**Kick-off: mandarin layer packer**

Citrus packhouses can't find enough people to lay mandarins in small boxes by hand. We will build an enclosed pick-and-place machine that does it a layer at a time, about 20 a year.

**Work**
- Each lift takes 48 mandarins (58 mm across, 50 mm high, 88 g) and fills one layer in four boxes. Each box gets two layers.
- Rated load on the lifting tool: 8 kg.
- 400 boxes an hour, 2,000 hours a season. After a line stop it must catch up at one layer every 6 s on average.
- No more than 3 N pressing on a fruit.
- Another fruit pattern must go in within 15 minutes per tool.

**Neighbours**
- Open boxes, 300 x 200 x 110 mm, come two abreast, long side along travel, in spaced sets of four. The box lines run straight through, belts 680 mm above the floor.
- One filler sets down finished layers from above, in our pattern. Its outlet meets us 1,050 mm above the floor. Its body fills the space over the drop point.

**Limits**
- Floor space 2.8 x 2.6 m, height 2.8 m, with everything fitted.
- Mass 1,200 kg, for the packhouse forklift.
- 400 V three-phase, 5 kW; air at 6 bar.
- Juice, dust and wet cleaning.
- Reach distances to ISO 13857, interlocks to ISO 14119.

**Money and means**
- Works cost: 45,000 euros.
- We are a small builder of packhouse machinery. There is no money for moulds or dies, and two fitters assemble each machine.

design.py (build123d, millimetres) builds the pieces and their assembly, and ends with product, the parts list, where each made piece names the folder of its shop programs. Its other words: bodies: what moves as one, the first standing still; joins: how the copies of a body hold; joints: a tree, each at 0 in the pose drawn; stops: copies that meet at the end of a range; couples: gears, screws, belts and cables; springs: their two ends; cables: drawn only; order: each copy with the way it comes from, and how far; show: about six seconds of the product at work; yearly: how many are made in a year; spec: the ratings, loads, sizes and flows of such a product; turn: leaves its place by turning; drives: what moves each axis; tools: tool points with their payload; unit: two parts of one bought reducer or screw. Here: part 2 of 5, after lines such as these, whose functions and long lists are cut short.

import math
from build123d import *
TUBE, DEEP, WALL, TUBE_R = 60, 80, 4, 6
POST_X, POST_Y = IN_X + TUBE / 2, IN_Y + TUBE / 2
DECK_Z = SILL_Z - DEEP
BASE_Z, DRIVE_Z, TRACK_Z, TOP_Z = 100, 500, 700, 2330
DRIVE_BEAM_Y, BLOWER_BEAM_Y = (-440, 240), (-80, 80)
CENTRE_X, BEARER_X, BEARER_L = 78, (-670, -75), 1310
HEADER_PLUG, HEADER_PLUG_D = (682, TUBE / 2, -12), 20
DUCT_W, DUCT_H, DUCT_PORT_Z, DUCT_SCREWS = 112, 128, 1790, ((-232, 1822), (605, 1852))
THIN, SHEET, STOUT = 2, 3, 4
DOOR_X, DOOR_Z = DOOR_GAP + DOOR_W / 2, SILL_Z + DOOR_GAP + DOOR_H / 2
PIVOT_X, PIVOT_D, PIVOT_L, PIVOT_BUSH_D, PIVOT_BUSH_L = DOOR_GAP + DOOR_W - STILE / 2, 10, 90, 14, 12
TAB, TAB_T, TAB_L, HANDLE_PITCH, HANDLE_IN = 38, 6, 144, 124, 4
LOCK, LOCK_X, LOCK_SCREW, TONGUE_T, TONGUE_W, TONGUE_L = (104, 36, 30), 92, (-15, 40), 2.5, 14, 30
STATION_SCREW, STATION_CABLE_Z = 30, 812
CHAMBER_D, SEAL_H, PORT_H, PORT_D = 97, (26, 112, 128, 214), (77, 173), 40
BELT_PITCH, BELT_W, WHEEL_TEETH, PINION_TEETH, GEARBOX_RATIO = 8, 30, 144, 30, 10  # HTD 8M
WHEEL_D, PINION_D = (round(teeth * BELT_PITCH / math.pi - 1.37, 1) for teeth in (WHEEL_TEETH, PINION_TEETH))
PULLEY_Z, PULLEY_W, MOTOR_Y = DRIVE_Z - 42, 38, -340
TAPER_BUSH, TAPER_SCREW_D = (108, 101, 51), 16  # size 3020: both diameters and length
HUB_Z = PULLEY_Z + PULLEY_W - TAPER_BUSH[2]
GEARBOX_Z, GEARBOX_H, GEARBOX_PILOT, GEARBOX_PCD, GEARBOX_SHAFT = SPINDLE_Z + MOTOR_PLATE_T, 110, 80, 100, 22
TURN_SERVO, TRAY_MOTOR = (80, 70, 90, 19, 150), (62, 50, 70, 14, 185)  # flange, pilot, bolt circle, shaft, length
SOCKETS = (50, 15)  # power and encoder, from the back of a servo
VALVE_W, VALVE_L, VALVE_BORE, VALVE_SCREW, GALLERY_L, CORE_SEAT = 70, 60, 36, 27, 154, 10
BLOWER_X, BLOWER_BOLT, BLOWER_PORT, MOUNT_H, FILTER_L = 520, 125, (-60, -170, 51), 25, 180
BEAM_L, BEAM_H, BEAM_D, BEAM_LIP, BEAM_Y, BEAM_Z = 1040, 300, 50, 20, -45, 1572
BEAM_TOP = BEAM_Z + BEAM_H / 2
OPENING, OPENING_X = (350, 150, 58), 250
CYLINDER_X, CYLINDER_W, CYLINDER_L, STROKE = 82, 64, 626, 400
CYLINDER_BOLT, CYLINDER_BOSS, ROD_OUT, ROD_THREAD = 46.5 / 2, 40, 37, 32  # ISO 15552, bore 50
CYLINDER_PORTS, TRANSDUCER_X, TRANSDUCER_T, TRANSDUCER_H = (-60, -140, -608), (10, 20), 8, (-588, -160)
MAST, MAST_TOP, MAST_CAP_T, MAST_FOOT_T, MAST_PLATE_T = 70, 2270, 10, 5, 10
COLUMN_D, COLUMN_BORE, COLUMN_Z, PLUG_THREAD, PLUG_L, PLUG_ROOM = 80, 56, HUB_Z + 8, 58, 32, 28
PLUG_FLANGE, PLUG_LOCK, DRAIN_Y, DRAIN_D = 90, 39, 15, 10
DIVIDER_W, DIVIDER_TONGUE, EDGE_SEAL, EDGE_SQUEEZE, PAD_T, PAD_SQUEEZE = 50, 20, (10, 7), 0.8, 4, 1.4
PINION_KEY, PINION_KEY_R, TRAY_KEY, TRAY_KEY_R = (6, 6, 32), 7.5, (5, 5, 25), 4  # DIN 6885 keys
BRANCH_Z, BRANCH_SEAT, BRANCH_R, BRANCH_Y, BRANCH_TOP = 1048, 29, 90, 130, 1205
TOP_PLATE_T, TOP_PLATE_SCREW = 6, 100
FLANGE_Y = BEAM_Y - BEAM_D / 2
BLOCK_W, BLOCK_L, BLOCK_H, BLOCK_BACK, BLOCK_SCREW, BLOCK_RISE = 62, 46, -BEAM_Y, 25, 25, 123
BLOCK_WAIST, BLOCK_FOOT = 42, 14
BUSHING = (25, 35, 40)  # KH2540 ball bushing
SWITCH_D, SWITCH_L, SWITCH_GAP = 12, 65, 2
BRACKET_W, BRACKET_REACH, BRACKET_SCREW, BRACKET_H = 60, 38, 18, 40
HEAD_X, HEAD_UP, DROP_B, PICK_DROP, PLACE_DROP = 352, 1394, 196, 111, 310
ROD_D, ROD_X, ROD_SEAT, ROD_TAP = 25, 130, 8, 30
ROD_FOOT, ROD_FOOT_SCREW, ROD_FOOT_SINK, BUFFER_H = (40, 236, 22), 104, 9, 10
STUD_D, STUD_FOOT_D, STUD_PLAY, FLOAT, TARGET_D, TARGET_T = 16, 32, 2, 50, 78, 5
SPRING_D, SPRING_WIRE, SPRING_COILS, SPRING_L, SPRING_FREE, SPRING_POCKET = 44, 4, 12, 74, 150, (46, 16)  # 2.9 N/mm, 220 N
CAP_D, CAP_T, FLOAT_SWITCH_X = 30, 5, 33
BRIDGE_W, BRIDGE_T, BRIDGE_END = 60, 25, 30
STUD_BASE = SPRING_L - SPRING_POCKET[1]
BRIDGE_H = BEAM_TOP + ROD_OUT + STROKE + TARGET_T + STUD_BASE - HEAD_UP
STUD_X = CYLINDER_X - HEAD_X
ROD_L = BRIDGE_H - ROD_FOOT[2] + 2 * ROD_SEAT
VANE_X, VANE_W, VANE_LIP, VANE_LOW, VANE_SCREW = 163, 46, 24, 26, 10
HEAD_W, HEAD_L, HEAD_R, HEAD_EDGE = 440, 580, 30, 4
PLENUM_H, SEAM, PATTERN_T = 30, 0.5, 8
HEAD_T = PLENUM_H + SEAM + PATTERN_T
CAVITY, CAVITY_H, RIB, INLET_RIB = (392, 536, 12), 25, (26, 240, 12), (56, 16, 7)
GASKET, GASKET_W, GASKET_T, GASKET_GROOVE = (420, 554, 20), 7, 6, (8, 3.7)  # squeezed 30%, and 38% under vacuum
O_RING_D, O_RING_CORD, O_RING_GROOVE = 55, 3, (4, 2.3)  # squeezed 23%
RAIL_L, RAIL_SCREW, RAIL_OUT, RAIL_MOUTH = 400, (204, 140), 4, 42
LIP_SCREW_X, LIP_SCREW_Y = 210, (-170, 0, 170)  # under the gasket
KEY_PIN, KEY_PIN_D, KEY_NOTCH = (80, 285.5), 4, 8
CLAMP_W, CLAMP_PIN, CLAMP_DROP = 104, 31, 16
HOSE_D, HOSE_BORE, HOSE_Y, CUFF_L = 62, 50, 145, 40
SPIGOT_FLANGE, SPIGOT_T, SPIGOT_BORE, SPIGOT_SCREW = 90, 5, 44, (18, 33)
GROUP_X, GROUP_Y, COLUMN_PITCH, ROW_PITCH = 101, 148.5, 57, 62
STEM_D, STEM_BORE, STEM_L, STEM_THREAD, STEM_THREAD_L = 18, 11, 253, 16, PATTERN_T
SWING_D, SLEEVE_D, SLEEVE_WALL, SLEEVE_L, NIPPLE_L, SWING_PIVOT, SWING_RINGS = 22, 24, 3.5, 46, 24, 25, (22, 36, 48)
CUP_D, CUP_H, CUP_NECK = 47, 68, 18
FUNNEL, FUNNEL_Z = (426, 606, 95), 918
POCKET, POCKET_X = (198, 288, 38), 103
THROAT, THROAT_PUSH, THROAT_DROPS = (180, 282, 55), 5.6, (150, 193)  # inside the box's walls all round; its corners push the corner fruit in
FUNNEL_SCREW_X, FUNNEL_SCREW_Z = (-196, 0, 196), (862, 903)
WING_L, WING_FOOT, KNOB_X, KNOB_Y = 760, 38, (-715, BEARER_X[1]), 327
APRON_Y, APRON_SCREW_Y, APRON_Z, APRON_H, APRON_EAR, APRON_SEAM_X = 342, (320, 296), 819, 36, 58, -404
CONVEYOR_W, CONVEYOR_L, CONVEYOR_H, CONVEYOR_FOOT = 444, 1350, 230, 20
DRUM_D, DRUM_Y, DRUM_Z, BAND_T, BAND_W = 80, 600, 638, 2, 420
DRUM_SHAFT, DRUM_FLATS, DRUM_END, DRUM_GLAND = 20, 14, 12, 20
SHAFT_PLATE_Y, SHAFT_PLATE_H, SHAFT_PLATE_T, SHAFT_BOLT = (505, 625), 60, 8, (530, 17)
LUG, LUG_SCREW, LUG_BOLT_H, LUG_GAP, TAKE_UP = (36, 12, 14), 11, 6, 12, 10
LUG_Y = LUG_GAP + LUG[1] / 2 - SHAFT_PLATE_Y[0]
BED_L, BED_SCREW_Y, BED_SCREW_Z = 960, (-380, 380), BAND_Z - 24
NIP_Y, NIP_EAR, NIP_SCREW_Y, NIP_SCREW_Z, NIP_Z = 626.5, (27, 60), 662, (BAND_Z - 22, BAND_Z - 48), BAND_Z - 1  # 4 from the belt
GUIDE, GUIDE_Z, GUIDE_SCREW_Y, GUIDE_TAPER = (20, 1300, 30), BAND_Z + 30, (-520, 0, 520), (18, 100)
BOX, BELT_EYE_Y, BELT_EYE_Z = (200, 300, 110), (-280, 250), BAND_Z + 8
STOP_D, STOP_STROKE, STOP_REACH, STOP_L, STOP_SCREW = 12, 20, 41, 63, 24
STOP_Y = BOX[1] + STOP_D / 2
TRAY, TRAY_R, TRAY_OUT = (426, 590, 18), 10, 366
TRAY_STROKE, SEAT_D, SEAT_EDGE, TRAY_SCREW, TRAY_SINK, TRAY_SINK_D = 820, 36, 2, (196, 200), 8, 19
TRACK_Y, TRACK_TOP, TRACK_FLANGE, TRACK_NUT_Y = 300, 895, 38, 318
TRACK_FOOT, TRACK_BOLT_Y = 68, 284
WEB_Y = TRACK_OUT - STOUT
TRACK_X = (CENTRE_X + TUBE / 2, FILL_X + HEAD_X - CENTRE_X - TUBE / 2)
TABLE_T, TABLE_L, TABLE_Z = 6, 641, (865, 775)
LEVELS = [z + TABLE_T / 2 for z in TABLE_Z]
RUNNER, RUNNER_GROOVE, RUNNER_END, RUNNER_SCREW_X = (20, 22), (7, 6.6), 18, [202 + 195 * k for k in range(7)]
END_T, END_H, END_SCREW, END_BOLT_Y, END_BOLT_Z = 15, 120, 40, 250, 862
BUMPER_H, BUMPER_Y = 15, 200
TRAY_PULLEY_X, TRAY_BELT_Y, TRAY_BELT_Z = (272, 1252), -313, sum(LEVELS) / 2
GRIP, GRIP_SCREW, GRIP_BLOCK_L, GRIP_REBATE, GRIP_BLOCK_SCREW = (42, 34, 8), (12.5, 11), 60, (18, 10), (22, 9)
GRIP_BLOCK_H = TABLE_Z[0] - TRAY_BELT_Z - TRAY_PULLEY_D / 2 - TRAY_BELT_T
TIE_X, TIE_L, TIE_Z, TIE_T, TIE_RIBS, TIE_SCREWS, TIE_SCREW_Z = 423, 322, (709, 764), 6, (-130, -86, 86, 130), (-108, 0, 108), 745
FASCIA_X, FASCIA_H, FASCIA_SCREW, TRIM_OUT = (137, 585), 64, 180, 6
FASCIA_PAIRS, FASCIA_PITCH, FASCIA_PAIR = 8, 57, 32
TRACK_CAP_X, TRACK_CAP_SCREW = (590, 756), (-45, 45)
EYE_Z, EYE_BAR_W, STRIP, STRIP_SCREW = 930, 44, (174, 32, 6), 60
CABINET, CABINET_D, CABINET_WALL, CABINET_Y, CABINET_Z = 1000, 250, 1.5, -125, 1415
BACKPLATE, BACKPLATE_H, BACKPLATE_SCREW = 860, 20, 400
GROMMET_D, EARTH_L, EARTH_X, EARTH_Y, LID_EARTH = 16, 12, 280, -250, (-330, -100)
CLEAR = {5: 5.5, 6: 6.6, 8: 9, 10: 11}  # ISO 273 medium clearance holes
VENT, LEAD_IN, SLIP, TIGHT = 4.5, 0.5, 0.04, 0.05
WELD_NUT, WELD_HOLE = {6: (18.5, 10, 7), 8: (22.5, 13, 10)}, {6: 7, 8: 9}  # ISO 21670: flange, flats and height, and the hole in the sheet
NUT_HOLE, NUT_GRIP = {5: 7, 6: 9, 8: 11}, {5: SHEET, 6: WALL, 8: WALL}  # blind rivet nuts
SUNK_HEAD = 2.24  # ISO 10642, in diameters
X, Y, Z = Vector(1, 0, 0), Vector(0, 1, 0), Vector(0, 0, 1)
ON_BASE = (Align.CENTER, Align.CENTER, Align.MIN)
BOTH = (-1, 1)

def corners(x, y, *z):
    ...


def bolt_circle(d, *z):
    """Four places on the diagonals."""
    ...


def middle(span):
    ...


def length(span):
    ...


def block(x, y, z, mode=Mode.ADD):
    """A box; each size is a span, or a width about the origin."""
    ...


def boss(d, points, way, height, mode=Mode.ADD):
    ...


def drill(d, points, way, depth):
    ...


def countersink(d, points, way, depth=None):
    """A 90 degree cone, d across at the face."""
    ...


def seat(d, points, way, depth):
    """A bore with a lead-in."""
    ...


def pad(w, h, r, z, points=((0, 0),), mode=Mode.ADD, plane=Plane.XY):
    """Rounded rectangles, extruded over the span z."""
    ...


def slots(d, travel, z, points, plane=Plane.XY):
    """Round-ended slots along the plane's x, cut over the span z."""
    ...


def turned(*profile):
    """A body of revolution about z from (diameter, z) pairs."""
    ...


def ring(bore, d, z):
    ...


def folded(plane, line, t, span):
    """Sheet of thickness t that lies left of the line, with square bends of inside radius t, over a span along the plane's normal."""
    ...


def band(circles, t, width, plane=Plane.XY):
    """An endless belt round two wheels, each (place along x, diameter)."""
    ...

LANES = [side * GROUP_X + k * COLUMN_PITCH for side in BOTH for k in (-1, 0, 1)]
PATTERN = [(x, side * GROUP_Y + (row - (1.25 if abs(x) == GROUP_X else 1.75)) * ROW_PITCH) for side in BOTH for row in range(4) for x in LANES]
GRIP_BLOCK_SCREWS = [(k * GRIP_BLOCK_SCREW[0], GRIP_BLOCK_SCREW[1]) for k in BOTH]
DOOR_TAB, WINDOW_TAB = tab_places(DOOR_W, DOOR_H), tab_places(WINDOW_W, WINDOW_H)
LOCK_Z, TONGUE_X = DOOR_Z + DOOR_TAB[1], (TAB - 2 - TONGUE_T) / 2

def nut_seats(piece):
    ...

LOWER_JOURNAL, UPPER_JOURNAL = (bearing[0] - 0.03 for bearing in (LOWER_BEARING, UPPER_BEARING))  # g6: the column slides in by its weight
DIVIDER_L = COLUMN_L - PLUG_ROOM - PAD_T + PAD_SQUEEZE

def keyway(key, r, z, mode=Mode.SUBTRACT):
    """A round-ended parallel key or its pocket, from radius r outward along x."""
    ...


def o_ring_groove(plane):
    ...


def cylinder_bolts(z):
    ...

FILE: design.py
ROD_PLACES = [side * HEAD_X + k * ROD_X for side in BOTH for k in BOTH]
BLOCK_BOLTS = [(x + k * BLOCK_SCREW, i * BLOCK_RISE) for x in ROD_PLACES for k in BOTH for i in BOTH]


def make_beam():
    top = BEAM_H / 2
    with BuildPart() as beam:
        folded(Plane.YZ, [(-BEAM_D, BEAM_LIP - top), (-BEAM_D, -top), (0, -top), (0, top), (-BEAM_D, top), (-BEAM_D, top - BEAM_LIP)], STOUT,
               BEAM_L - 2 * STOUT)
        pad(*OPENING, (0, STOUT), [(k * OPENING_X, 0) for k in BOTH], Mode.SUBTRACT, Plane.XZ)
        drill(CLEAR[6], [(x, 0, z) for x, z in BLOCK_BOLTS], -Y, STOUT)
        nut_seats("Beam")
    return beam.part


def make_beam_end():
    with BuildPart() as end:
        pad(BEAM_D, BEAM_H, 2 * STOUT, (0, STOUT))
    return end.part


def make_top_plate():
    with BuildPart() as plate:
        pad(244, 132, 8, (0, TOP_PLATE_T), [(0, -26)])
        block(MAST + 2, (-MAST / 2 - 1, MAST), (0, TOP_PLATE_T), Mode.SUBTRACT)
        drill(CYLINDER_BOSS + 0.5, [(k * CYLINDER_X, 0, 0) for k in BOTH], Z, TOP_PLATE_T)
        drill(CLEAR[8], cylinder_bolts(0) + [(k * TOP_PLATE_SCREW, FLANGE_Y, 0) for k in BOTH], Z, TOP_PLATE_T)
    return plate.part


def make_bush_block():
    with BuildPart() as housing:
        block(BLOCK_WAIST, (-BLOCK_H, BLOCK_BACK), BLOCK_L)
        block(BLOCK_W, (-BLOCK_H, BLOCK_FOOT - BLOCK_H), BLOCK_L)
        Hole(ROD_D / 2 + 2)
        seat(BUSHING[1], [(0, 0, BLOCK_L / 2)], -Z, (BLOCK_L + BUSHING[2]) / 2)  # H7
        drill(6, [(k * BLOCK_SCREW, -BLOCK_H, 0) for k in BOTH], Y, BLOCK_FOOT)
    return housing.part


def make_switch_bracket():
    with BuildPart() as bracket:
        folded(Plane.XZ, [(0, BRACKET_H + 14), (0, 0), (BRACKET_REACH + 11, 0)], SHEET, BRACKET_W)
        drill(CLEAR[6], [(BRACKET_REACH, k * BRACKET_SCREW, 0) for k in BOTH], Z, SHEET)
        drill(SWITCH_D, [(0, 0, BRACKET_H)], X, SHEET)  # M12 x 1
    return bracket.part


# Lifts


def make_guide_rod():
    """25 h6 hard shafting with M10 in both ends."""
    with BuildPart() as shaft:
        Cylinder(ROD_D / 2, ROD_L, align=ON_BASE)
        chamfer(shaft.edges().filter_by(GeomType.CIRCLE), 1)
        drill(10, [(0, 0, 0)], Z, ROD_TAP)
        drill(10, [(0, 0, ROD_L)], -Z, ROD_TAP)
    return shaft.part


ROD_FIT = ROD_D + 0.03  # F7 seat


def make_rod_foot():
    high = ROD_FOOT[2]
    with BuildPart() as foot:
        Box(*ROD_FOOT, align=ON_BASE)
        seat(ROD_FIT, [(0, 0, high)], -Z, ROD_SEAT)
        Hole(CLEAR[10] / 2)
        countersink(SUNK_HEAD * 10, [(0, 0, 0)], Z)  # ISO 10642 M10
        with Locations(*[(0, k * ROD_FOOT_SCREW, high) for k in BOTH]):
            CounterBoreHole(CLEAR[8] / 2, 7.5, ROD_FOOT_SINK)
    return foot.part


def make_buffer():
    with BuildPart() as buffer:
        ring(ROD_D - 0.4, 38, (0, BUFFER_H))
    return buffer.part


def make_bridge():
    with BuildPart() as bridge:
        block((STUD_X - BRIDGE_END, ROD_X + BRIDGE_END), BRIDGE_W, (0, BRIDGE_T))
        seat(ROD_FIT, [(k * ROD_X, 0, 0) for k in BOTH], Z, ROD_SEAT)
        drill(CLEAR[10], [(k * ROD_X, 0, 0) for k in BOTH], Z, BRIDGE_T)
        seat(SPRING_POCKET[0], [(STUD_X, 0, 0)], Z, SPRING_POCKET[1])
        drill(STUD_D + 2 * STUD_PLAY, [(STUD_X, 0, 0)], Z, BRIDGE_T)  # only the rods guide the head: the stud finds its own place
        drill(SWITCH_D, [(STUD_X + FLOAT_SWITCH_X, 0, 0)], Z, BRIDGE_T)  # M12 x 1
        for side in BOTH:
            drill(5, [(VANE_X - HEAD_X + k * VANE_SCREW, side * BRIDGE_W / 2, BRIDGE_T / 2) for k in BOTH], Y * -side, 15)
    return bridge.part


STUD_TOP = STUD_BASE + BRIDGE_T + FLOAT
STUD_PROFILE = [(STUD_D - 2, STUD_TOP), (STUD_D, STUD_TOP - 1), (STUD_D, SPRING_L), (STUD_FOOT_D, SPRING_L), (STUD_FOOT_D, 0)]
STUD_FLATS = (27, 16)


def make_float_stud():
    with BuildPart() as stud:
        turned((0, STUD_TOP), *STUD_PROFILE, (0, 0))
        drill(16, [(0, 0, 0)], Z, ROD_THREAD + 3)  # M16 x 1.5 of the ISO 15552 rod
        drill(8, [(0, 0, STUD_TOP)], -Z, 18)
        for k in BOTH:
            block(30, (k * STUD_FLATS[0] / 2, k * 20), (0, STUD_FLATS[1]), Mode.SUBTRACT)
    return stud.part


def make_float_spring():  # under the bridge, it carries 220 N of the head's 320, so that 100 N rest on the fruit
    with BuildPart() as spring:
        ring(SPRING_D - 2 * SPRING_WIRE, SPRING_D, (0, SPRING_L))
    return spring.part


def make_float_target():  # spring seat; the bottoming switch loses it 2.5 mm into the float, which leaves 47.5 to stop in
    with BuildPart() as target:
        Cylinder(TARGET_D / 2, TARGET_T, align=ON_BASE)
        Hole(16.5 / 2)
    return target.part


def make_float_cap():  # ends the float
    with BuildPart() as cap:
        Cylinder(CAP_D / 2, CAP_T, align=ON_BASE)
        Hole(CLEAR[8] / 2)
    return cap.part


def make_vane():
    """Rides with a head; its hole faces a switch when the head is fully up."""
    with BuildPart() as vane:
        folded(Plane.XY, [(-VANE_W / 2, VANE_LIP), (-VANE_W / 2, 0), (VANE_W / 2, 0), (VANE_W / 2, VANE_LIP)], SHEET, (0, BRIDGE_H + BRIDGE_T - VANE_LOW))
        drill(CLEAR[5], [(k * VANE_SCREW, 0, BRIDGE_H + BRIDGE_T / 2 - VANE_LOW) for k in BOTH], Y, SHEET)
        drill(22, [(0, 0, BEAM_TOP + BRACKET_H - HEAD_UP - VANE_LOW)], Y, SHEET)
    return vane.part


# Heads: the origin is the middle of the plenum's top


def gasket_line(wide, z, mode=Mode.ADD):
    w, h, r = GASKET
    with BuildSketch(Plane.XY.offset(z[0])) as line:
        RectangleRounded(w + wide, h + wide, r + wide / 2)
        RectangleRounded(w - wide, h - wide, r - wide / 2, mode=Mode.SUBTRACT)
    extrude(line.sketch, length(z), mode=mode)


def make_plenum():
    with BuildPart() as plenum:
        pad(HEAD_W, HEAD_L, HEAD_R, (-PLENUM_H, 0))
        fillet(plenum.edges().group_by(Axis.Z)[-1], HEAD_EDGE)
        with BuildSketch(Plane.XY.offset(-PLENUM_H)):
            RectangleRounded(*CAVITY)
            with GridLocations(2 * ROD_X, 0, 2, 1):
                RectangleRounded(*RIB, mode=Mode.SUBTRACT)
            with Locations(*[(0, HOSE_Y + k * SPIGOT_SCREW[1]) for k in BOTH]):  # these keep the spigot's screw holes blind
                RectangleRounded(*INLET_RIB, mode=Mode.SUBTRACT)
        extrude(amount=CAVITY_H, mode=Mode.SUBTRACT)
        gasket_line(GASKET_GROOVE[0], (-PLENUM_H, GASKET_GROOVE[1] - PLENUM_H), Mode.SUBTRACT)
        o_ring_groove(Plane((0, HOSE_Y, 0), X, Z))
        drill(SPIGOT_BORE, [(0, HOSE_Y, 0)], -Z, PLENUM_H)
        drill(5, [(x, HOSE_Y + y, 0) for x, y in corners(*SPIGOT_SCREW)], -Z, 15)
        drill(8, corners(ROD_X, ROD_FOOT_SCREW, 0), -Z, 23)
        drill(5, corners(*RAIL_SCREW, 0), -Z, 15)
        drill(KEY_PIN_D, [(k * KEY_PIN[0], k * KEY_PIN[1], -PLENUM_H) for k in BOTH], Z, 10)  # H7; each head uses one
        for side in BOTH:
            drill(8, [(0, side * HEAD_L / 2, -CLAMP_DROP)], Y * -side, 18)
            drill(6, [(k * CLAMP_PIN, side * HEAD_L / 2, -CLAMP_DROP) for k in BOTH], Y * -side, 14)  # H7 for dowels
    return plenum.part


def make_gasket():
    with BuildPart() as gasket:
        gasket_line(GASKET_W, (-GASKET_T, 0))
    return gasket.part


def make_pattern_plate():
    with BuildPart() as plate:
        pad(HEAD_W, HEAD_L, HEAD_R, (0, PATTERN_T))
        with Locations(*PATTERN):
            Hole(STEM_THREAD / 2)  # M16 x 1
        pad(KEY_NOTCH, 2 * KEY_NOTCH, 2, (0, PATTERN_T), [(KEY_PIN[0], HEAD_L / 2)], Mode.SUBTRACT)  # the wrong way round, the key pin stops it 6.5 short
    return plate.part


LIP_SCREWS = [(LIP_SCREW_X - HEAD_W / 2, y, -HEAD_T - 8) for y in LIP_SCREW_Y]


def make_head_rail():
    """With the star knob's clamp off, the pattern plate slides in on both lips like a drawer, clear of the gasket; set screws in the lips then lift it tight."""
    low = -RAIL_MOUTH - SHEET
    with BuildPart() as rail:
        folded(Plane.XZ, [(-22, low), (RAIL_OUT, low), (RAIL_OUT, SHEET), (-26, SHEET)], SHEET, RAIL_L)
        drill(CLEAR[5], [(RAIL_SCREW[0] - HEAD_W / 2, k * RAIL_SCREW[1], 0) for k in BOTH], Z, SHEET)
        drill(5, LIP_SCREWS, Z, 8)
    return rail.part


def make_head_clamp():
    with BuildPart() as clamp:
        folded(Plane.YZ, [(0, -HEAD_T - 2), (0, 0), (35, 0), (35, 19)], SHEET, CLAMP_W)
        drill(CLEAR[8], [(0, 0, -CLAMP_DROP)], -Y, SHEET)
        drill(CLEAR[6], [(k * CLAMP_PIN, 0, -CLAMP_DROP) for k in BOTH], -Y, SHEET)
    return clamp.part


SPIGOT_PROFILE = [(HOSE_BORE - 2, SPIGOT_T + CUFF_L), (HOSE_BORE, SPIGOT_T + CUFF_L - 3), (HOSE_BORE, SPIGOT_T), (SPIGOT_FLANGE, SPIGOT_T), (SPIGOT_FLANGE, 0)]


def make_spigot():
    with BuildPart() as spigot:
        turned((SPIGOT_BORE, SPIGOT_T + CUFF_L), *SPIGOT_PROFILE, (SPIGOT_BORE, 0))
        drill(CLEAR[5], corners(*SPIGOT_SCREW, 0), Z, SPIGOT_T)
    return spigot.part


STEM_RELIEF = (STEM_THREAD - 1.4, 2)


def threaded_stem(*outside):
    """A suction tube that hangs from its shoulder at z = 0; M16 x 1 above it, set in thread sealant. Its six turns have twice the neck's section."""
    root, relief = STEM_RELIEF
    with BuildPart() as stem:
        turned((STEM_BORE, STEM_THREAD_L), (root, STEM_THREAD_L), (STEM_THREAD, STEM_THREAD_L - 0.7), (STEM_THREAD, relief), (root, relief),
               (root, 0), (STEM_D, 0),
               *outside, (STEM_BORE, outside[-1][1]))
    return stem.part


def make_stem():
    return threaded_stem((STEM_D, -STEM_L - CUP_NECK))


def barb(tip, root):
    """The outside of a hose tail for the sleeve, from its tip."""
    bore, way = SLEEVE_D - 2 * SLEEVE_WALL, math.copysign(1, root - tip)
    return [(bore - 0.5, tip), (STEM_D, tip + 2 * way), (STEM_D, tip + 3 * way), (bore + 0.5, tip + 4.5 * way), (bore + 0.5, root)]


NIPPLE_COLLAR = SLEEVE_L / 2 - SWING_PIVOT
NIPPLE_PROFILE = [*barb(-NIPPLE_L, NIPPLE_COLLAR), (STEM_D, NIPPLE_COLLAR)]


def make_nipple():
    return threaded_stem(*NIPPLE_PROFILE[::-1])


def make_sleeve():
    with BuildPart() as sleeve:
        ring(SLEEVE_D - 2 * SLEEVE_WALL, SLEEVE_D, (-SLEEVE_L / 2, SLEEVE_L / 2))
    return sleeve.part


SWING_TOP, SWING_SHOULDER, SWING_FOOT = NIPPLE_L - SWING_PIVOT, -SLEEVE_L / 2, SWING_PIVOT - STEM_L
SWING_PROFILE = [
    *barb(SWING_TOP, SWING_SHOULDER), (SWING_D, SWING_SHOULDER),
    (SWING_D, SWING_FOOT), (STEM_D, SWING_FOOT), (STEM_D, SWING_FOOT - CUP_NECK + 1), (STEM_D - 1, SWING_FOOT - CUP_NECK),
]


def make_swing_stem():
    """The origin is the middle of the sleeve, about which it swings."""
    with BuildPart() as stem:
        turned((STEM_BORE, SWING_TOP), *SWING_PROFILE, (STEM_BORE, SWING_FOOT - CUP_NECK))
        with BuildSketch(Plane.XZ):
            with Locations(*[(SWING_D / 2, SWING_SHOULDER - z + 0.5) for z in SWING_RINGS]):
                Rectangle(1, 1)
        revolve(axis=Axis.Z, mode=Mode.SUBTRACT)
    return stem.part


# Placing station


def make_funnel():
    wide, long, high = FUNNEL
    with BuildPart() as funnel:
        block(wide, long, (-high, 0))
        for side, y in corners(1, GROUP_Y):
            with BuildSketch() as mouth:
                with Locations((side * POCKET_X, y)):
                    RectangleRounded(*POCKET)
            with BuildSketch(Plane.XY.offset(-high)) as throat:
                with Locations((side * GROUP_X, y)):
                    RectangleRounded(*THROAT)
            loft([mouth.sketch, throat.sketch], ruled=True, mode=Mode.SUBTRACT)
        for side in BOTH:
            drill(6, [(x, side * long / 2, z - FUNNEL_Z) for x in FUNNEL_SCREW_X for z in FUNNEL_SCREW_Z], Y * -side, 20)
    return funnel.part


def make_funnel_wing():
    high, half = FUNNEL_Z - DECK_Z, WING_L / 2
    with BuildPart() as wing:
        folded(Plane.YZ, [(-WING_FOOT, 0), (0, 0), (0, high)], SHEET, WING_L)
        with BuildSketch(Plane.XZ):
            Polygon((FUNNEL[0] / 2, high), (half - 50, 18), (half, 18), (half, high), align=None)
            mirror(about=Plane.YZ)
        extrude(amount=SHEET, both=True, mode=Mode.SUBTRACT)
        drill(CLEAR[6], [(x, 0, z - DECK_Z) for x in FUNNEL_SCREW_X for z in FUNNEL_SCREW_Z], -Y, SHEET)
        drill(CLEAR[8], [(k * (x + HEAD_X), FUNNEL[1] / 2 - KNOB_Y, 0) for x in KNOB_X for k in BOTH], Z, SHEET)
    return wing.part


def apron(long):
    """One of two plates that meet at a seam; the origin is at its bearer, and a negative length lies to the left."""
    line = [(0, APRON_EAR), (0, 0), (long, 0)]
    with BuildPart() as plate:
        folded(Plane.XY, line if long > 0 else line[::-1], THIN, APRON_H)
        drill(CLEAR[6], [(-THIN, APRON_Y - y, 0) for y in APRON_SCREW_Y], X, 2 * THIN)
    return plate.part


APRON_X = (BEARER_X[0] + TUBE / 2, BEARER_X[1] - TUBE / 2)


def make_apron():
    return apron(APRON_SEAM_X + SEAM - APRON_X[1])


def make_short_apron():
    return apron(APRON_SEAM_X - SEAM - APRON_X[0])


SHAFT_NUTS = [(0, y, DRUM_Z - DRIVE_Z + z) for y, z in corners(*SHAFT_BOLT)]
GUIDE_HOLES_Y = [*GUIDE_SCREW_Y, *(STOP_Y + k * STOP_SCREW for k in BOTH)]


def make_conveyor_side():
    drum, guide = DRUM_Z - DRIVE_Z, GUIDE_Z - DRIVE_Z
    with BuildPart() as side:
        folded(Plane.XZ, [(0, CONVEYOR_H), (0, 0), (CONVEYOR_FOOT + 14, 0)], SHEET, CONVEYOR_L)
        pad(DRUM_SHAFT + 2 * TAKE_UP + 4, DRUM_FLATS + 1, 2, (0, SHEET), [(k * DRUM_Y, drum) for k in BOTH], Mode.SUBTRACT, Plane.YZ)
        slots(CLEAR[5], TAKE_UP, (0, SHEET), [(k * NIP_SCREW_Y, z - DRIVE_Z) for k in BOTH for z in NIP_SCREW_Z], Plane.YZ)
        drill(WELD_HOLE[8], SHAFT_NUTS, X, SHEET)
        drill(CLEAR[5], [(0, y, BED_SCREW_Z - DRIVE_Z) for y in BED_SCREW_Y] + [(0, LUG_Y, drum + k * LUG_SCREW) for k in BOTH], X, SHEET)
        drill(CLEAR[6], [(0, y, guide) for y in GUIDE_HOLES_Y], X, SHEET)
        drill(STOP_D + 2, [(0, STOP_Y, guide)], X, SHEET)
        drill(SWITCH_D, [(0, y, BELT_EYE_Z - DRIVE_Z) for y in BELT_EYE_Y], X, SHEET)  # M12 x 1
        drill(CLEAR[8], [(CONVEYOR_FOOT, y, 0) for y in DRIVE_BEAM_Y], Z, SHEET)
    return side.part


def make_left_conveyor_side():
    right = make_conveyor_side()
    with BuildPart() as side:
        mirror(right, Plane.YZ)
    return side.part


def make_slider_bed():
    half = CONVEYOR_W / 2
    with BuildPart() as bed:
        folded(Plane.XZ, [(half, -36), (half, 0), (-half, 0), (-half, -36)], SHEET, BED_L)
        nut_seats("Slider bed")
    return bed.part


def make_nip_guard():  # fills the gap between a drum and the panel, and carries the boxes over it
    half, long = CONVEYOR_W / 2, CONVEYOR_L / 2 - NIP_Y
    wide, high = NIP_EAR
    with BuildPart() as guard:
        folded(Plane.XZ, [(half, -high), (half, 0), (-half, 0), (-half, -high)], SHEET, (-long, wide - long))
        block(BAND_W - 4, (0, long), (-SHEET, 0))
        nut_seats("Nip guard")
    return guard.part


def make_shaft_plate():  # takes a drum's pull and torque by the flats of its shaft
    with BuildPart() as plate:
        pad(length(SHAFT_PLATE_Y), SHAFT_PLATE_H, 6, (0, SHAFT_PLATE_T), [(middle(SHAFT_PLATE_Y) - DRUM_Y, 0)])
        with BuildSketch() as eye:
            Circle(DRUM_SHAFT / 2 + 0.15)
            Rectangle(2 * DRUM_SHAFT, DRUM_FLATS + 0.2, mode=Mode.INTERSECT)
        extrude(eye.sketch, SHAFT_PLATE_T, mode=Mode.SUBTRACT)
        slots(CLEAR[8], 2 * TAKE_UP, (0, SHAFT_PLATE_T), [(SHAFT_BOLT[0] - DRUM_Y, k * SHAFT_BOLT[1]) for k in BOTH])
    return plate.part


def make_tension_lug():  # its bolt pushes a drum or the tray motor along its slots
    with BuildPart() as lug:
        Box(*LUG, align=ON_BASE)
        drill(5, [(k * LUG_SCREW, 0, 0) for k in BOTH], Z, LUG[2])
        drill(6, [(0, -LUG[1] / 2, LUG_BOLT_H)], Y, LUG[1])
    return lug.part


GUIDE_LEAD = [(GUIDE_TAPER[0] - GUIDE[0] / 2, -GUIDE[1] / 2), (-GUIDE[0] / 2, GUIDE_TAPER[1] - GUIDE[1] / 2)]


def make_box_guide():  # its entry end is tapered
    with BuildPart() as guide:
        Box(*GUIDE)
        with BuildSketch():
            Polygon(*GUIDE_LEAD, (-GUIDE[0] / 2, -GUIDE[1] / 2), align=None)
        extrude(amount=GUIDE[2], both=True, mode=Mode.SUBTRACT)
        drill(6, [(GUIDE[0] / 2, y, 0) for y in GUIDE_HOLES_Y], -X, GUIDE[0])
        drill(STOP_D + 1, [(GUIDE[0] / 2, STOP_Y, 0)], -X, GUIDE[0])
    return guide.part


# Picking station


def track_side():
    """The rear channel, which opens inward: the origin is inside its web, at the lower corner next to the centre beam."""
    start, high, belt = TRACK_X[0], TRACK_TOP - TRACK_Z, TRAY_BELT_Z - TRACK_Z
    with BuildPart() as side:
        folded(Plane.YZ, [(STOUT - TRACK_FOOT, 0), (STOUT, 0), (STOUT, high), (STOUT - TRACK_FLANGE, high)], STOUT, (0, length(TRACK_X)))
        drill(CLEAR[8], [(POST_X - start, TRACK_BOLT_Y - WEB_Y, 0)], Z, STOUT)
        drill(CLEAR[6], [(x, 0, belt + k * END_SCREW) for x in (END_T / 2, length(TRACK_X) - END_T / 2) for k in BOTH], Y, STOUT)
        slots(CLEAR[6], 5, (-STOUT, 0), [(x - start, z - TRACK_Z) for x in RUNNER_SCREW_X for z in LEVELS], Plane.XZ)  # the runners grow with heat
    return side.part


def make_rear_track_side():
    channel = track_side()
    with BuildPart() as side:
        add(channel)
        drill(SWITCH_D, [(HEAD_X - TRACK_X[0], 0, LEVELS[0] - TRACK_Z)], Y, STOUT)  # M12 x 1
        nut_seats("Rear track side")
    return side.part


TRAY_LUG_X = TRAY_PULLEY_X[1] - TRAY_MOTOR[0] / 2 - LUG_GAP - LUG[1] / 2


def make_front_track_side():
    channel, belt = track_side(), TRAY_BELT_Z - TRACK_Z
    idler, motor, lug = (x - TRACK_X[0] for x in (*TRAY_PULLEY_X, TRAY_LUG_X))
    with BuildPart() as side:
        mirror(channel, Plane.XZ)
        drill(CLEAR[8], [(idler, 0, belt)], -Y, STOUT)
        slots(TRAY_MOTOR[1] + 0.4, TAKE_UP - 4, (0, STOUT), [(motor, belt)], Plane.XZ)
        slots(CLEAR[5], TAKE_UP - 4, (0, STOUT), [(motor + x, belt + z) for x, z in bolt_circle(TRAY_MOTOR[2])], Plane.XZ)
        drill(CLEAR[5], [(lug, 0, belt + k * LUG_SCREW) for k in BOTH], -Y, STOUT)
        nut_seats("Front track side")
    return side.part


def make_runner():  # a table's edge slides dry in its groove
    span, (deep, wide) = (RUNNER_END, length(TRACK_X) - RUNNER_END), RUNNER_GROOVE
    with BuildPart() as runner:
        block(span, (-RUNNER[0], 0), RUNNER[1])
        block(span, (-RUNNER[0], deep - RUNNER[0]), wide, Mode.SUBTRACT)
        drill(6, [(x - TRACK_X[0], 0, 0) for x in RUNNER_SCREW_X], -Y, RUNNER[0])
        drill(SWITCH_D + 2, [(HEAD_X - TRACK_X[0], 0, 0)], -Y, RUNNER[0])
    return runner.part


BUMPERS = [(k * BUMPER_Y, z - TRAY_BELT_Z, END_T) for k in BOTH for z in LEVELS]
END_BOLTS = [(k * END_BOLT_Y, END_BOLT_Z - TRAY_BELT_Z, END_T) for k in BOTH]


def make_track_end():  # the origin is the middle of its outer face
    with BuildPart() as end:
        block(2 * WEB_Y, END_H, (0, END_T))
        drill(CLEAR[8], END_BOLTS, -Z, END_T)
        drill(6, BUMPERS, -Z, END_T)
        for k in BOTH:
            drill(6, [(k * WEB_Y, i * END_SCREW, END_T / 2) for i in BOTH], X * -k, 18)
    return end.part


def make_tie_plate():
    with BuildPart() as plate:
        pad(TIE_L, length(TIE_Z), 4, (0, TIE_T), plane=Plane.XZ)
        drill(CLEAR[8], [(x, 0, TIE_SCREW_Z - middle(TIE_Z)) for x in TIE_SCREWS], -Y, TIE_T)
    return plate.part


def make_tie_rib():
    with BuildPart() as rib:
        Box(TIE_T, 2 * (WEB_Y - TIE_T), 30, align=ON_BASE)
    return rib.part


def make_table():  # it has no windows, so that nothing drips on the layer below
    with BuildPart() as table:
        pad(TRAY[0], TABLE_L, TRAY_R, (0, TABLE_T))
        drill(6, corners(*TRAY_SCREW, 0), Z, TABLE_T)
        drill(KEY_PIN_D, [(TRAY_SCREW[0], 0, 0)], Z, TABLE_T)  # H7
        drill(CLEAR[6], [(x, TRAY_BELT_Y + y, 0) for x, y in GRIP_BLOCK_SCREWS], Z, TABLE_T)
    return table.part


def make_tray():
    """Has the seats of one head. The heads come round with opposite stagger, so a key pin holds the second tray half a turn round."""
    with BuildPart() as tray:
        pad(*TRAY[:2], TRAY_R, (0, TRAY[2]))
        with Locations(*[(x, y, TRAY[2]) for x, y in PATTERN]):
            CounterSinkHole(SEAT_D / 2, SEAT_D / 2 + SEAT_EDGE, counter_sink_angle=90)
        with Locations(*corners(*TRAY_SCREW, TRAY[2])):
            CounterBoreHole(CLEAR[6] / 2, TRAY_SINK_D / 2, TRAY_SINK)
        drill(KEY_PIN_D + 0.5, [(TRAY_SCREW[0], 0, 0)], Z, TRAY[2])
    return tray.part


def make_belt_block():  # joins a table to the belt, and clears the runner by a rebate
    half = GRIP[1] / 2
    with BuildPart() as carrier:
        block(GRIP_BLOCK_L, GRIP[1], (-GRIP_BLOCK_H, 0))
        block(GRIP_BLOCK_L, (-half, GRIP_REBATE[0] - half), (-GRIP_REBATE[1], 0), Mode.SUBTRACT)
        drill(6, [(x, y, 0) for x, y in GRIP_BLOCK_SCREWS], -Z, GRIP_BLOCK_H)
        drill(5, corners(*GRIP_SCREW, 0), -Z, GRIP_BLOCK_H)
    return carrier.part


TRIM_FACE = -TRACK_FLANGE - TRIM_OUT


def make_fascia():
    holes = [(k - (FASCIA_PAIRS - 1) / 2) * FASCIA_PITCH + i * FASCIA_PAIR / 2 for k in range(FASCIA_PAIRS) for i in BOTH]
    with BuildPart() as fascia:
        folded(Plane.YZ, [(0, THIN), (TRIM_FACE, THIN), (TRIM_FACE, THIN - FASCIA_H), (TRIM_FACE - 20, THIN - FASCIA_H)], THIN, length(FASCIA_X))
        drill(CLEAR[6], [(k * FASCIA_SCREW, TRACK_Y - TRACK_NUT_Y, 0) for k in BOTH], Z, THIN)
        drill(CLEAR[5], [(x, TRIM_FACE, -11) for x in holes], Y, THIN)
    return fascia.part


def make_track_cap():
    with BuildPart() as cap:
        folded(Plane.YZ, [(0, THIN), (TRIM_FACE, THIN), (TRIM_FACE, -10)], THIN, length(TRACK_CAP_X))
        drill(CLEAR[6], [(x, TRACK_Y - TRACK_NUT_Y, 0) for x in TRACK_CAP_SCREW], Z, THIN)
    return cap.part


def make_eye_bar():
    with BuildPart() as bar:
        folded(Plane.YZ, [(0, 0), (EYE_BAR_W, 0), (EYE_BAR_W, EYE_Z - TRACK_TOP + 16)], SHEET, TRAY[0])
        drill(CLEAR[6], [(k * STRIP_SCREW, TRACK_NUT_Y - TRACK_Y, 0) for k in BOTH], Z, SHEET)
        drill(SWITCH_D, [(x, EYE_BAR_W, EYE_Z - TRACK_TOP) for x in LANES], -Y, SHEET)  # M12 x 1
    return bar.part

def make_rubbing_strip():
    with BuildPart() as strip:
        block(STRIP[0], (0, STRIP[1]), (0, STRIP[2]))
        drill(CLEAR[6], [(k * STRIP_SCREW, TRACK_NUT_Y - TRACK_Y, 0) for k in BOTH], Z, STRIP[2])
    return strip.part


# Control cabinet: x across, y upright, z out from its back


def make_backplate():
    with BuildPart() as plate:
        pad(BACKPLATE, BACKPLATE, 8, (0, SHEET))
        drill(CLEAR[8], corners(BACKPLATE_SCREW, BACKPLATE_SCREW, 0), Z, SHEET)
        drill(GROMMET_D, [(0, DUCT_PORT_Z - CABINET_Z, 0)], Z, SHEET)
        nut_seats("Backplate")
    return plate.part


# Bought parts


def shank(d, long):
    return (d, 0), (d, 0.6 - long), (d - 1.2, -long), (0, -long)


def hexagon(flats, z, mode=Mode.ADD):
    with BuildSketch(Plane.XY.offset(z[0])) as outline:
        RegularPolygon(flats / 2, 6, major_radius=False)
    extrude(outline.sketch, length(z), mode=mode)


def make_cap_screw(d, long):  # ISO 4762
    head, key = {5: (8.5, 4), 6: (10, 5), 8: (13, 6), 10: (16, 8)}[d]
    with BuildPart() as screw:
        turned((0, d), (head, d), (head, 0), *shank(d, long))
        hexagon(key, (0.45 * d, d), Mode.SUBTRACT)
    return screw.part


def domed_screw(d, long, head, high, key):
    with BuildPart() as screw:
        with BuildSketch(Plane.XZ):
            with BuildLine():
                Polyline((head / 2, 0.5), (head / 2, 0), *[(x / 2, z) for x, z in shank(d, long)], (0, high), (0.6 * key, high))
                RadiusArc((0.6 * key, high), (head / 2, 0.5), 0.6 * head)
            make_face()
        revolve(axis=Axis.Z)
        hexagon(key, (0.4 * high, high), Mode.SUBTRACT)
    return screw.part


def make_button_screw(d, long):  # ISO 7380
    head, key = {5: (9.5, 3), 6: (10.5, 4), 8: (14, 5)}[d]
    return domed_screw(d, long, head, 0.55 * d, key)


def make_truss_screw(d, long):
    return domed_screw(d, long, 14, 3.7, 4)


def make_hex_bolt(d, long):  # ISO 4017
    flats, high = {6: (10, 4), 8: (13, 5.3)}[d]
    with BuildPart() as bolt:
        turned((0, 0), *shank(d, long))
        hexagon(flats, (0, high))
    return bolt.part


def make_countersunk_screw(d, long):  # ISO 10642
    with BuildPart() as screw:
        turned((0, 0), (SUNK_HEAD * d, 0), (d, -0.62 * d), *shank(d, long)[1:])
        hexagon({8: 5, 10: 6}[d], (-0.44 * d, 0), Mode.SUBTRACT)
    return screw.part


def make_set_screw(d):  # ISO 4026
    with BuildPart() as screw:
        turned((0, 0), *shank(d, 8))
        hexagon(d / 2, (-3.5, 0), Mode.SUBTRACT)
    return screw.part


def make_weld_nut(d):  # ISO 21670
    flange, flats, high = WELD_NUT[d]
    with BuildPart() as nut:
        hexagon(flats, (0, high))
        boss(flange, [(0, 0, 0)], Z, d / 3)
        Hole(d / 2)
    return nut.part


def make_grease_nipple():  # DIN 71412 A, M6
    with BuildPart() as nipple:
        turned((0, 10), (4, 10), (6.5, 8), (4.5, 5.5), (6, 3), *shank(6, 5.5))
        hexagon(7, (0, 3))
    return nipple.part


def make_drain_valve():  # vacuum shuts its duckbill; it lets juice out whenever its head lets go
    with BuildPart() as valve:
        turned((0, 22), (9, 22), (12, 6), *shank(DRAIN_D, 10))
        hexagon(14, (0, 6))
        drill(6, [(0, 0, -10)], Z, 30)
    return valve.part


def make_bumper():
    with BuildPart() as bumper:
        turned((0, BUMPER_H), (20, BUMPER_H), (20, 0), *shank(6, 12))
    return bumper.part


def make_blanking_plug():
    with BuildPart() as plug:
        turned((0, 1), (12, 1), (14, 2.5), (HEADER_PLUG_D + 4, 2.5), (HEADER_PLUG_D + 6, 0), (HEADER_PLUG_D, 0), (HEADER_PLUG_D, -WALL),
               (HEADER_PLUG_D + 0.8, -WALL), (HEADER_PLUG_D - 0.6, -8), (HEADER_PLUG_D - 3, -8),
               (HEADER_PLUG_D - 3, -0.5), (0, -0.5))
    return plug.part


def make_cable_clip():
    with BuildPart() as clip:
        block(12, 12, (0, 1))
        boss(10, [(0, -3, 5.5)], Y, 6)
        drill(8, [(0, -3, 5.5)], Y, 6)
    return clip.part


def make_nut(d):  # ISO 4032
    flats, high = {6: (10, 5.2), 8: (13, 6.8), 20: (30, 18)}[d]
    with BuildPart() as nut:
        hexagon(flats, (0, high))
        Hole(d / 2)
    return nut.part


def make_rivet_nut(d):  # as set
    hole, grip = NUT_HOLE[d], NUT_GRIP[d]
    with BuildPart() as nut:
        turned((d + 0.8, 0), (hole + 2 * LEAD_IN, 0), (hole, -LEAD_IN), (hole, -grip), (hole + 3, -grip), (hole + 3, -grip - 1.5), (hole, -grip - 1.5),
               (hole, -grip - 1 - d), (d, -grip - 1 - d), (d, -grip - 1), (d + 0.8, -grip - 1))
    return nut.part


def make_o_ring():
    with BuildPart() as seal:
        Torus(O_RING_D / 2, O_RING_CORD / 2)
    return seal.part


def make_earth_stud():  # with its lug and nut
    with BuildPart() as stud:
        turned((0, 0), (12, 0), (12, 4), (6, 4), (6, EARTH_L), (0, EARTH_L))
        hexagon(10, (4, 9))
    return stud.part


def make_round_grommet(t):
    bore, flange = GROMMET_D - 5, GROMMET_D + 1
    with BuildPart() as grommet:
        turned((bore, -1.5), (flange, -1.5), (flange, 0), (GROMMET_D, 0), (GROMMET_D, t), (GROMMET_D + 5, t), (GROMMET_D + 5, t + 1.5), (bore, t + 1.5))
    return grommet.part


def make_ring(bore, d, high):
    with BuildPart() as plain:
        ring(bore, d, (0, high))
    return plain.part


def make_inner_ring(bore, d, wide):
    return make_ring(bore, bore + 0.32 * (d - bore), wide)


def make_outer_ring(bore, d, wide):
    """With its balls and seals."""
    inner, lip = bore + 0.32 * (d - bore) + 0.1, d - 0.3 * (d - bore)
    with BuildPart() as race:
        turned((inner, 0.3), (lip, 0.3), (lip, 0), (d, 0), (d, wide), (lip, wide), (lip, wide - 0.3), (inner, wide - 0.3))
    return race.part


def make_lip_seal(bore, housing, wide):
    d = housing + 0.3
    with BuildPart() as seal:
        turned((bore + 4, 0), (d, 0), (d, wide), (d - 6, wide), (d - 6, 3), (bore + 9, 3), (bore + 7, wide - 1), (bore + 2, wide - 1), (bore - 0.6, wide - 3))
    return seal.part


def make_key(key):
    with BuildPart() as feather:
        keyway(key, 0, 0, Mode.ADD)
    return feather.part


def make_dowel(d):  # ISO 2338
    with BuildPart() as pin:
        Cylinder(d / 2, 16, align=ON_BASE)
        chamfer(pin.edges().filter_by(GeomType.CIRCLE), d / 10)
    return pin.part


def make_levelling_foot():
    with BuildPart() as foot:
        turned((0, 0), (100, 0), (100, 8), (40, 24), (20, 24), (20, 150), (0, 150))
        hexagon(24, (24, 38))
    return foot.part


def make_tube_cap(high):
    with BuildPart() as cap:
        pad(TUBE, high, TUBE_R, (0, 2))
        pad(TUBE - 2 * WALL, high - 2 * WALL, TUBE_R - WALL, (-14, 0))
        pad(TUBE - 2 * WALL - 5, high - 2 * WALL - 5, 1, (-14, 0), mode=Mode.SUBTRACT)
    return cap.part


def make_pivot_screw():  # ISO 7379
    with BuildPart() as screw:
        turned((0, PIVOT_L + 7), (16, PIVOT_L + 7), (16, PIVOT_L), (PIVOT_D, PIVOT_L), (PIVOT_D, 0), *shank(8, 13))
        hexagon(5, (PIVOT_L + 3, PIVOT_L + 7), Mode.SUBTRACT)
    return screw.part


def make_handle():
    half = HANDLE_PITCH / 2
    with BuildPart() as handle:
        with BuildLine():
            FilletPolyline((0, -half, 0), (0, -half, 38), (0, half, 38), (0, half, 0), radius=20)
        with BuildSketch():
            with Locations((0, -half)):
                SlotOverall(29, 19)
        sweep()
        drill(6, [(0, k * half, 0) for k in BOTH], Z, 12)
    return handle.part


def make_star_knob():
    with BuildPart() as knob:
        with BuildSketch(Plane.XY.offset(11)) as star:
            Circle(14.5)
            with PolarLocations(13.5, 5, 90):
                Circle(6.5)
            fillet([v for v in star.vertices() if abs(math.hypot(v.X, v.Y) - 14.5) < 0.01], 5)
        extrude(amount=12)
        fillet(knob.edges().group_by(Axis.Z)[-1], 3)
        turned((0, 11), (20, 11), (17, 0), *shank(8, 16))
    return knob.part


def make_round_unit(d, long):
    """A magnet catch or coded switch, tapped M6 at the back."""
    with BuildPart() as unit:
        Cylinder(d / 2, long, align=ON_BASE)
        fillet(unit.edges().group_by(Axis.Z)[-1], 2)
        drill(6, [(0, 0, 0)], Z, 16)
    return unit.part


def make_guard_lock():  # a spring bolts the tongue in, and the solenoid frees it
    slot = DOOR_X - DOOR_TAB[0] + TONGUE_X - LOCK_X
    with BuildPart() as lock:
        pad(*LOCK[:2], 3, (0, LOCK[2]))
        pad(TONGUE_T + 5, TONGUE_W + 4, 1, (8, LOCK[2]), [(slot, 0)], Mode.SUBTRACT)
        drill(5, [(x, 0, 0) for x in LOCK_SCREW], Z, 12)
    return lock.part


def make_lock_tongue():  # its square foot lies in the corner of stile and rail
    blade = (TONGUE_X - TONGUE_T / 2, TONGUE_X + TONGUE_T / 2)
    with BuildPart() as tongue:
        pad(TAB - 2, TAB - 2, 3, (0, TONGUE_T))
        Hole(CLEAR[6] / 2)
        block(blade, TONGUE_W, (0, TONGUE_L))
        block(TAB, TONGUE_W - 7, (TONGUE_L - 11, TONGUE_L - 4), Mode.SUBTRACT)
    return tongue.part


def make_code_magnet():
    with BuildPart() as magnet:
        Cylinder(9, 3, align=ON_BASE)
    return magnet.part


def make_stop_station():
    with BuildPart() as case:
        pad(78, 112, 5, (0, 44), [(0, -27)])
        chamfer(case.edges().group_by(Axis.Z)[-1], 3)
        block(80, (-90, -DEEP / 2), (0, 4), Mode.SUBTRACT)
        pad(34, 40, 3, (40, 44), [(0, -14)], Mode.SUBTRACT)
        drill(30, [(0, 29, 21)], -Y, 2)  # knock-out for a gland
        with Locations(*[(k * STATION_SCREW, 0, 44) for k in BOTH]):
            CounterBoreHole(CLEAR[6] / 2, 5.5, 34)
    return case.part


def make_start_rocker():
    with BuildPart() as rocker:
        pad(26, 32, 2, (0, 8))
    return rocker.part


def make_stop_button():
    with BuildPart() as button:
        turned((0, 0), (22, 0), (22, 12), (38, 12), (38, 19), (28, 24), (0, 24))
    return button.part


def tooth_gaps(d, teeth, z, pitch=BELT_PITCH):
    with BuildSketch(Plane.XY.offset(z[0])) as gaps:
        with PolarLocations(d / 2 - 0.11 * pitch, teeth, 180 / teeth):
            Circle(0.32 * pitch)
    extrude(gaps.sketch, length(z), mode=Mode.SUBTRACT)


TAPER_SCREWS = [(k * TAPER_BUSH[0] / 2, 0, HUB_Z - PULLEY_Z) for k in BOTH]


def make_wheel():
    hub, low, rim, web = 150, HUB_Z - PULLEY_Z, WHEEL_D - 30, (13, PULLEY_W - 13)
    with BuildPart() as wheel:
        turned((TAPER_BUSH[0], low), (hub, low), (hub, web[0]), (rim, web[0]), (rim, 0), (WHEEL_D, 0), (WHEEL_D, PULLEY_W), (rim, PULLEY_W), (rim, web[1]),
               (hub, web[1]), (hub, PULLEY_W), (TAPER_BUSH[1], PULLEY_W))
        tooth_gaps(WHEEL_D, WHEEL_TEETH, (0, PULLEY_W))
        with PolarLocations(120, 6):
            Hole(35)
        drill(TAPER_SCREW_D, TAPER_SCREWS, Z, 32)
    return wheel.part


def make_taper_bush():  # slit, with its two screws: at 90 N m on these it holds about 1,200 N m on the column, without play
    low = HUB_Z - PULLEY_Z
    with BuildPart() as bush:
        turned((LOWER_JOURNAL, low), (TAPER_BUSH[0], low), (TAPER_BUSH[1], PULLEY_W), (LOWER_JOURNAL, PULLEY_W))
        block(2, (-TAPER_BUSH[0], 0), (low, PULLEY_W), Mode.SUBTRACT)
        boss(TAPER_SCREW_D, TAPER_SCREWS, Z, 32)
        with BuildSketch(Plane.XY.offset(low)) as sockets:
            with GridLocations(TAPER_BUSH[0], 0, 2, 1):
                RegularPolygon(4, 6, major_radius=False)
        extrude(sockets.sketch, 8, mode=Mode.SUBTRACT)
    return bush.part


def make_pinion():
    bore, flange = GEARBOX_SHAFT, PINION_D + 7
    with BuildPart() as pinion:
        turned((bore, 0), (flange, 0), (flange, 2), (PINION_D, 2), (PINION_D, PULLEY_W - 2), (flange, PULLEY_W - 2), (flange, PULLEY_W), (46, PULLEY_W),
               (46, PULLEY_W + 14), (bore, PULLEY_W + 14))
        tooth_gaps(PINION_D, PINION_TEETH, (2, PULLEY_W - 2))
        block((0, PINION_KEY_R + PINION_KEY[1] + 0.3), PINION_KEY[0], (0, PULLEY_W + 14), Mode.SUBTRACT)
        drill(6, [(PINION_KEY_R + PINION_KEY[1], 0, PULLEY_W + 6)], X, 12)
    return pinion.part


def make_timing_belt():
    with BuildPart() as belt:
        band([(0, WHEEL_D), (-MOTOR_Y, PINION_D)], 2.2, BELT_W)
    return belt.part


SERVO_BOLTS = [(k * TURN_SERVO[2] / 2, 0) for k in BOTH] + [(0, k * TURN_SERVO[2] / 2) for k in BOTH]


def make_gearbox():
    with BuildPart() as case:
        pad(90, 90, 8, (0, 10))
        turned((0, -10), (GEARBOX_PILOT, -10), (GEARBOX_PILOT, 10), (84, 10), (84, GEARBOX_H - 25), (0, GEARBOX_H - 25))
        pad(TURN_SERVO[0], TURN_SERVO[0], 8, (GEARBOX_H - 25, GEARBOX_H), plane=Plane.XY.rotated((0, 0, 45)))
        drill(35.1, [(0, 0, -10)], Z, 70)
        drill(40.1, [(0, 0, GEARBOX_H)], -Z, 50)
        drill(TURN_SERVO[1], [(0, 0, GEARBOX_H)], -Z, 4)
        drill(CLEAR[6], bolt_circle(GEARBOX_PCD, 0), Z, 10)
        drill(6, [(x, y, GEARBOX_H) for x, y in SERVO_BOLTS], -Z, 16)
    return case.part


PINION_KEY_Z = PULLEY_Z + PULLEY_W - 4


def make_gearbox_output():
    shoulder = PULLEY_Z + PULLEY_W + 14 - GEARBOX_Z
    with BuildPart() as shaft:
        turned((0, -58), (GEARBOX_SHAFT - 2, -58), (GEARBOX_SHAFT, -57), (GEARBOX_SHAFT, shoulder), (35, shoulder), (35, 59.5), (0, 59.5))
        keyway(PINION_KEY, PINION_KEY_R, PINION_KEY_Z - GEARBOX_Z)
    return shaft.part


def make_gearbox_input():
    with BuildPart() as hub:
        boss(40, [(0, 0, -50)], Z, 44)
        drill(TURN_SERVO[3], [(0, 0, 0)], -Z, 32)
    return hub.part


def make_servo(flange, pilot, circle, shaft, long):  # the shaft points to -z
    with BuildPart() as case:
        pad(flange, flange, 4, (0, 8))
        with BuildSketch(Plane.XY.offset(8)) as stator:
            Rectangle(flange, flange)
            chamfer(stator.vertices(), 0.33 * flange)
        extrude(amount=long - 8)
        boss(pilot, [(0, 0, 0)], -Z, 3)
        boss(18, [(0, flange / 2, long - z) for z in SOCKETS], Y, 16)  # keyed sockets
        drill(shaft + 0.1, [(0, 0, -3)], Z, long - 10)
        drill(0.55 * flange + 1, [(0, 0, 19.9)], Z, long / 2 + 0.2)
        drill(CLEAR[6 if flange > 60 else 5], bolt_circle(circle, 0), Z, 8)
    return case.part


def make_servo_rotor(flange, pilot, circle, shaft, long):
    with BuildPart() as rotor:
        boss(shaft, [(0, 0, -30)], Z, long + 15)
        boss(0.55 * flange, [(0, 0, 20)], Z, long / 2)
    return rotor.part


def make_edge_seal():  # on the divider's edge; its soft nose takes up the raw bore
    long, wide = EDGE_SEAL
    with BuildPart() as seal:
        pad(long, wide, wide / 2 - 0.5, (0, DIVIDER_L), [((COLUMN_BORE - long) / 2 + EDGE_SQUEEZE, 0)])
        block(DIVIDER_W, SHEET, (0, DIVIDER_L), Mode.SUBTRACT)
    return seal.part


def make_branch_bend():
    rise, run = BRANCH_TOP - BRANCH_Z, BRANCH_Y - BRANCH_SEAT
    with BuildPart() as bend:
        with BuildLine():
            FilletPolyline((0, 0, 0), (0, run, 0), (0, run, rise), radius=BRANCH_R)
        with BuildSketch(Plane.XZ):
            Circle(HOSE_BORE / 2)
            Circle(HOSE_BORE / 2 - 4, mode=Mode.SUBTRACT)
        sweep()
    return bend.part


def make_cup():
    """Bellows cup; its neck is 1 under the tube."""
    crest, root, folds = CUP_D - 5, 30, (-27, -38, -49)
    outside = [p for z in folds for p in ((crest, z + 1.5), (crest, z - 1.5), (root, z - 5))]
    inside = [p for z in folds[::-1] for p in ((root - 5, z - 5), (crest - 5, z))]
    with BuildPart() as cup:
        turned((STEM_D - 1, 0), (29, 0), (36, -21), *outside, (CUP_D, 2 - CUP_H), (CUP_D, -CUP_H), (CUP_D - 3, -CUP_H), *inside, (STEM_D - 1, -21))
    return cup.part


def make_hose_clip():
    with BuildPart() as clip:
        ring(HOSE_D - 0.4, HOSE_D + 1.2, (-6, 6))
        boss(10, [(-12, -HOSE_D / 2 - 5, 0)], X, 24)
    return clip.part


def make_vacuum_valve():
    with BuildPart() as valve:
        block(VALVE_W, (0, VALVE_L), VALVE_W)
        boss(44, [(VALVE_W / 2, VALVE_L / 2, 0)], X, 60)
        drill(VALVE_BORE, [(0, 0, 0)], Y, VALVE_L)
        drill(CLEAR[6], [(k * VALVE_SCREW, 0, 0) for k in BOTH], Y, VALVE_L)
    return valve.part


def make_core_plug():  # DIN 443
    with BuildPart() as plug:
        turned((0, 0), (PORT_D - 1, 0), (PORT_D + 0.1, 1), (PORT_D + 0.1, 9), (PORT_D - 3, 9), (PORT_D - 3, 1.5), (0, 1.5))
    return plug.part


G2 = (59.6, 2.309)  # ISO 228 pipe thread


def make_blower():
    x, y, z = BLOWER_PORT
    with BuildPart() as blower:
        boss(330, [(0, 100, 177)], Y, 100)
        fillet(blower.edges().filter_by(GeomType.CIRCLE), 35)
        pad(280, 220, 10, (0, 8))
        boss(90, [(k * x, y, z) for k in BOTH], Y, 140 - y)
        boss(160, [(0, y + 20, 177)], Y, 90 - y)
        block(100, (-90, 10), (240, 300))
        drill(G2[0], [(k * x, y, z) for k in BOTH], Y, 60)
        drill(CLEAR[8], corners(BLOWER_BOLT, BLOWER_BEAM_Y[1], 0), Z, 8)
    return blower.part


def make_filter():
    with BuildPart() as can:
        turned((SPIGOT_BORE, -20), (G2[0], -20), (G2[0], 0), (80, 0), (126, 15), (126, FILTER_L - CUFF_L - 15), (70, FILTER_L - CUFF_L),
               (HOSE_BORE, FILTER_L - CUFF_L), (HOSE_BORE, FILTER_L), (SPIGOT_BORE, FILTER_L))
    return can.part


def make_rubber_mount():
    with BuildPart() as mount:
        turned((0, MOUNT_H), (30, MOUNT_H), (30, 0), *shank(8, 20))
        drill(8, [(0, 0, MOUNT_H)], -Z, 10)
    return mount.part


BARREL, PISTON_H, PISTON_LOW = (CYLINDER_W - 4, CYLINDER_W - 4, 10), 20, 36 - CYLINDER_L


def make_cylinder():
    """The origin is the front face, with the rod lock right under it."""
    with BuildPart() as cylinder:
        pad(*BARREL, (-CYLINDER_L, 0))
        for span in ((-118, 0), (-156, -122), (-CYLINDER_L, PISTON_LOW)):
            pad(CYLINDER_W, CYLINDER_W, 4, span)
        boss(CYLINDER_BOSS, [(0, 0, 0)], Z, 28)
        boss(14, [(0, CYLINDER_W / 2, z) for z in CYLINDER_PORTS], Y, 14)  # G1/4 push-in elbows
        block(TRANSDUCER_X, (BARREL[1] / 2, BARREL[1] / 2 + TRANSDUCER_T), TRANSDUCER_H)  # reads the piston's magnet over the whole stroke
        drill(50, [(0, 0, PISTON_LOW)], Z, STROKE + PISTON_H)
        drill(20.1, [(0, 0, 28)], -Z, 250)
        drill(8, corners(CYLINDER_BOLT, CYLINDER_BOLT, 0), -Z, 16)
        drill(8, corners(CYLINDER_BOLT, CYLINDER_BOLT, -CYLINDER_L), Z, 16)
    return cylinder.part


def make_piston_rod():
    """The origin is the rod's shoulder."""
    low = PISTON_LOW - ROD_OUT
    with BuildPart() as piston:
        turned((0, low), (49.9, low), (49.9, low + PISTON_H), (20, low + PISTON_H), (20, 0), (16, 0), (16, ROD_THREAD), (0, ROD_THREAD))
    return piston.part


def make_cable_tie():
    over = BARREL[1] / 2 + TRANSDUCER_T
    with BuildPart() as tie:
        pad(BARREL[0] + 3, BARREL[1] + 3, BARREL[2] + 1.5, (0, 5))
        block((TRANSDUCER_X[0] - 1.5, TRANSDUCER_X[1] + 1.5), (0, over + 1.5), (0, 5))
        pad(*BARREL, (0, 5), mode=Mode.SUBTRACT)
        block(TRANSDUCER_X, (0, over), (0, 5), Mode.SUBTRACT)
    return tie.part


def make_barrel_sensor():
    """M12 x 1; it looks along +z from the origin."""
    with BuildPart() as sensor:
        turned((0, 0), (SWITCH_D - 1, 0), (SWITCH_D, -0.5), (SWITCH_D, -SWITCH_L), (0, -SWITCH_L))
    return sensor.part


def make_sensor_nut():  # M12 x 1
    with BuildPart() as nut:
        hexagon(17, (0, 4))
        Hole(SWITCH_D / 2)
    return nut.part
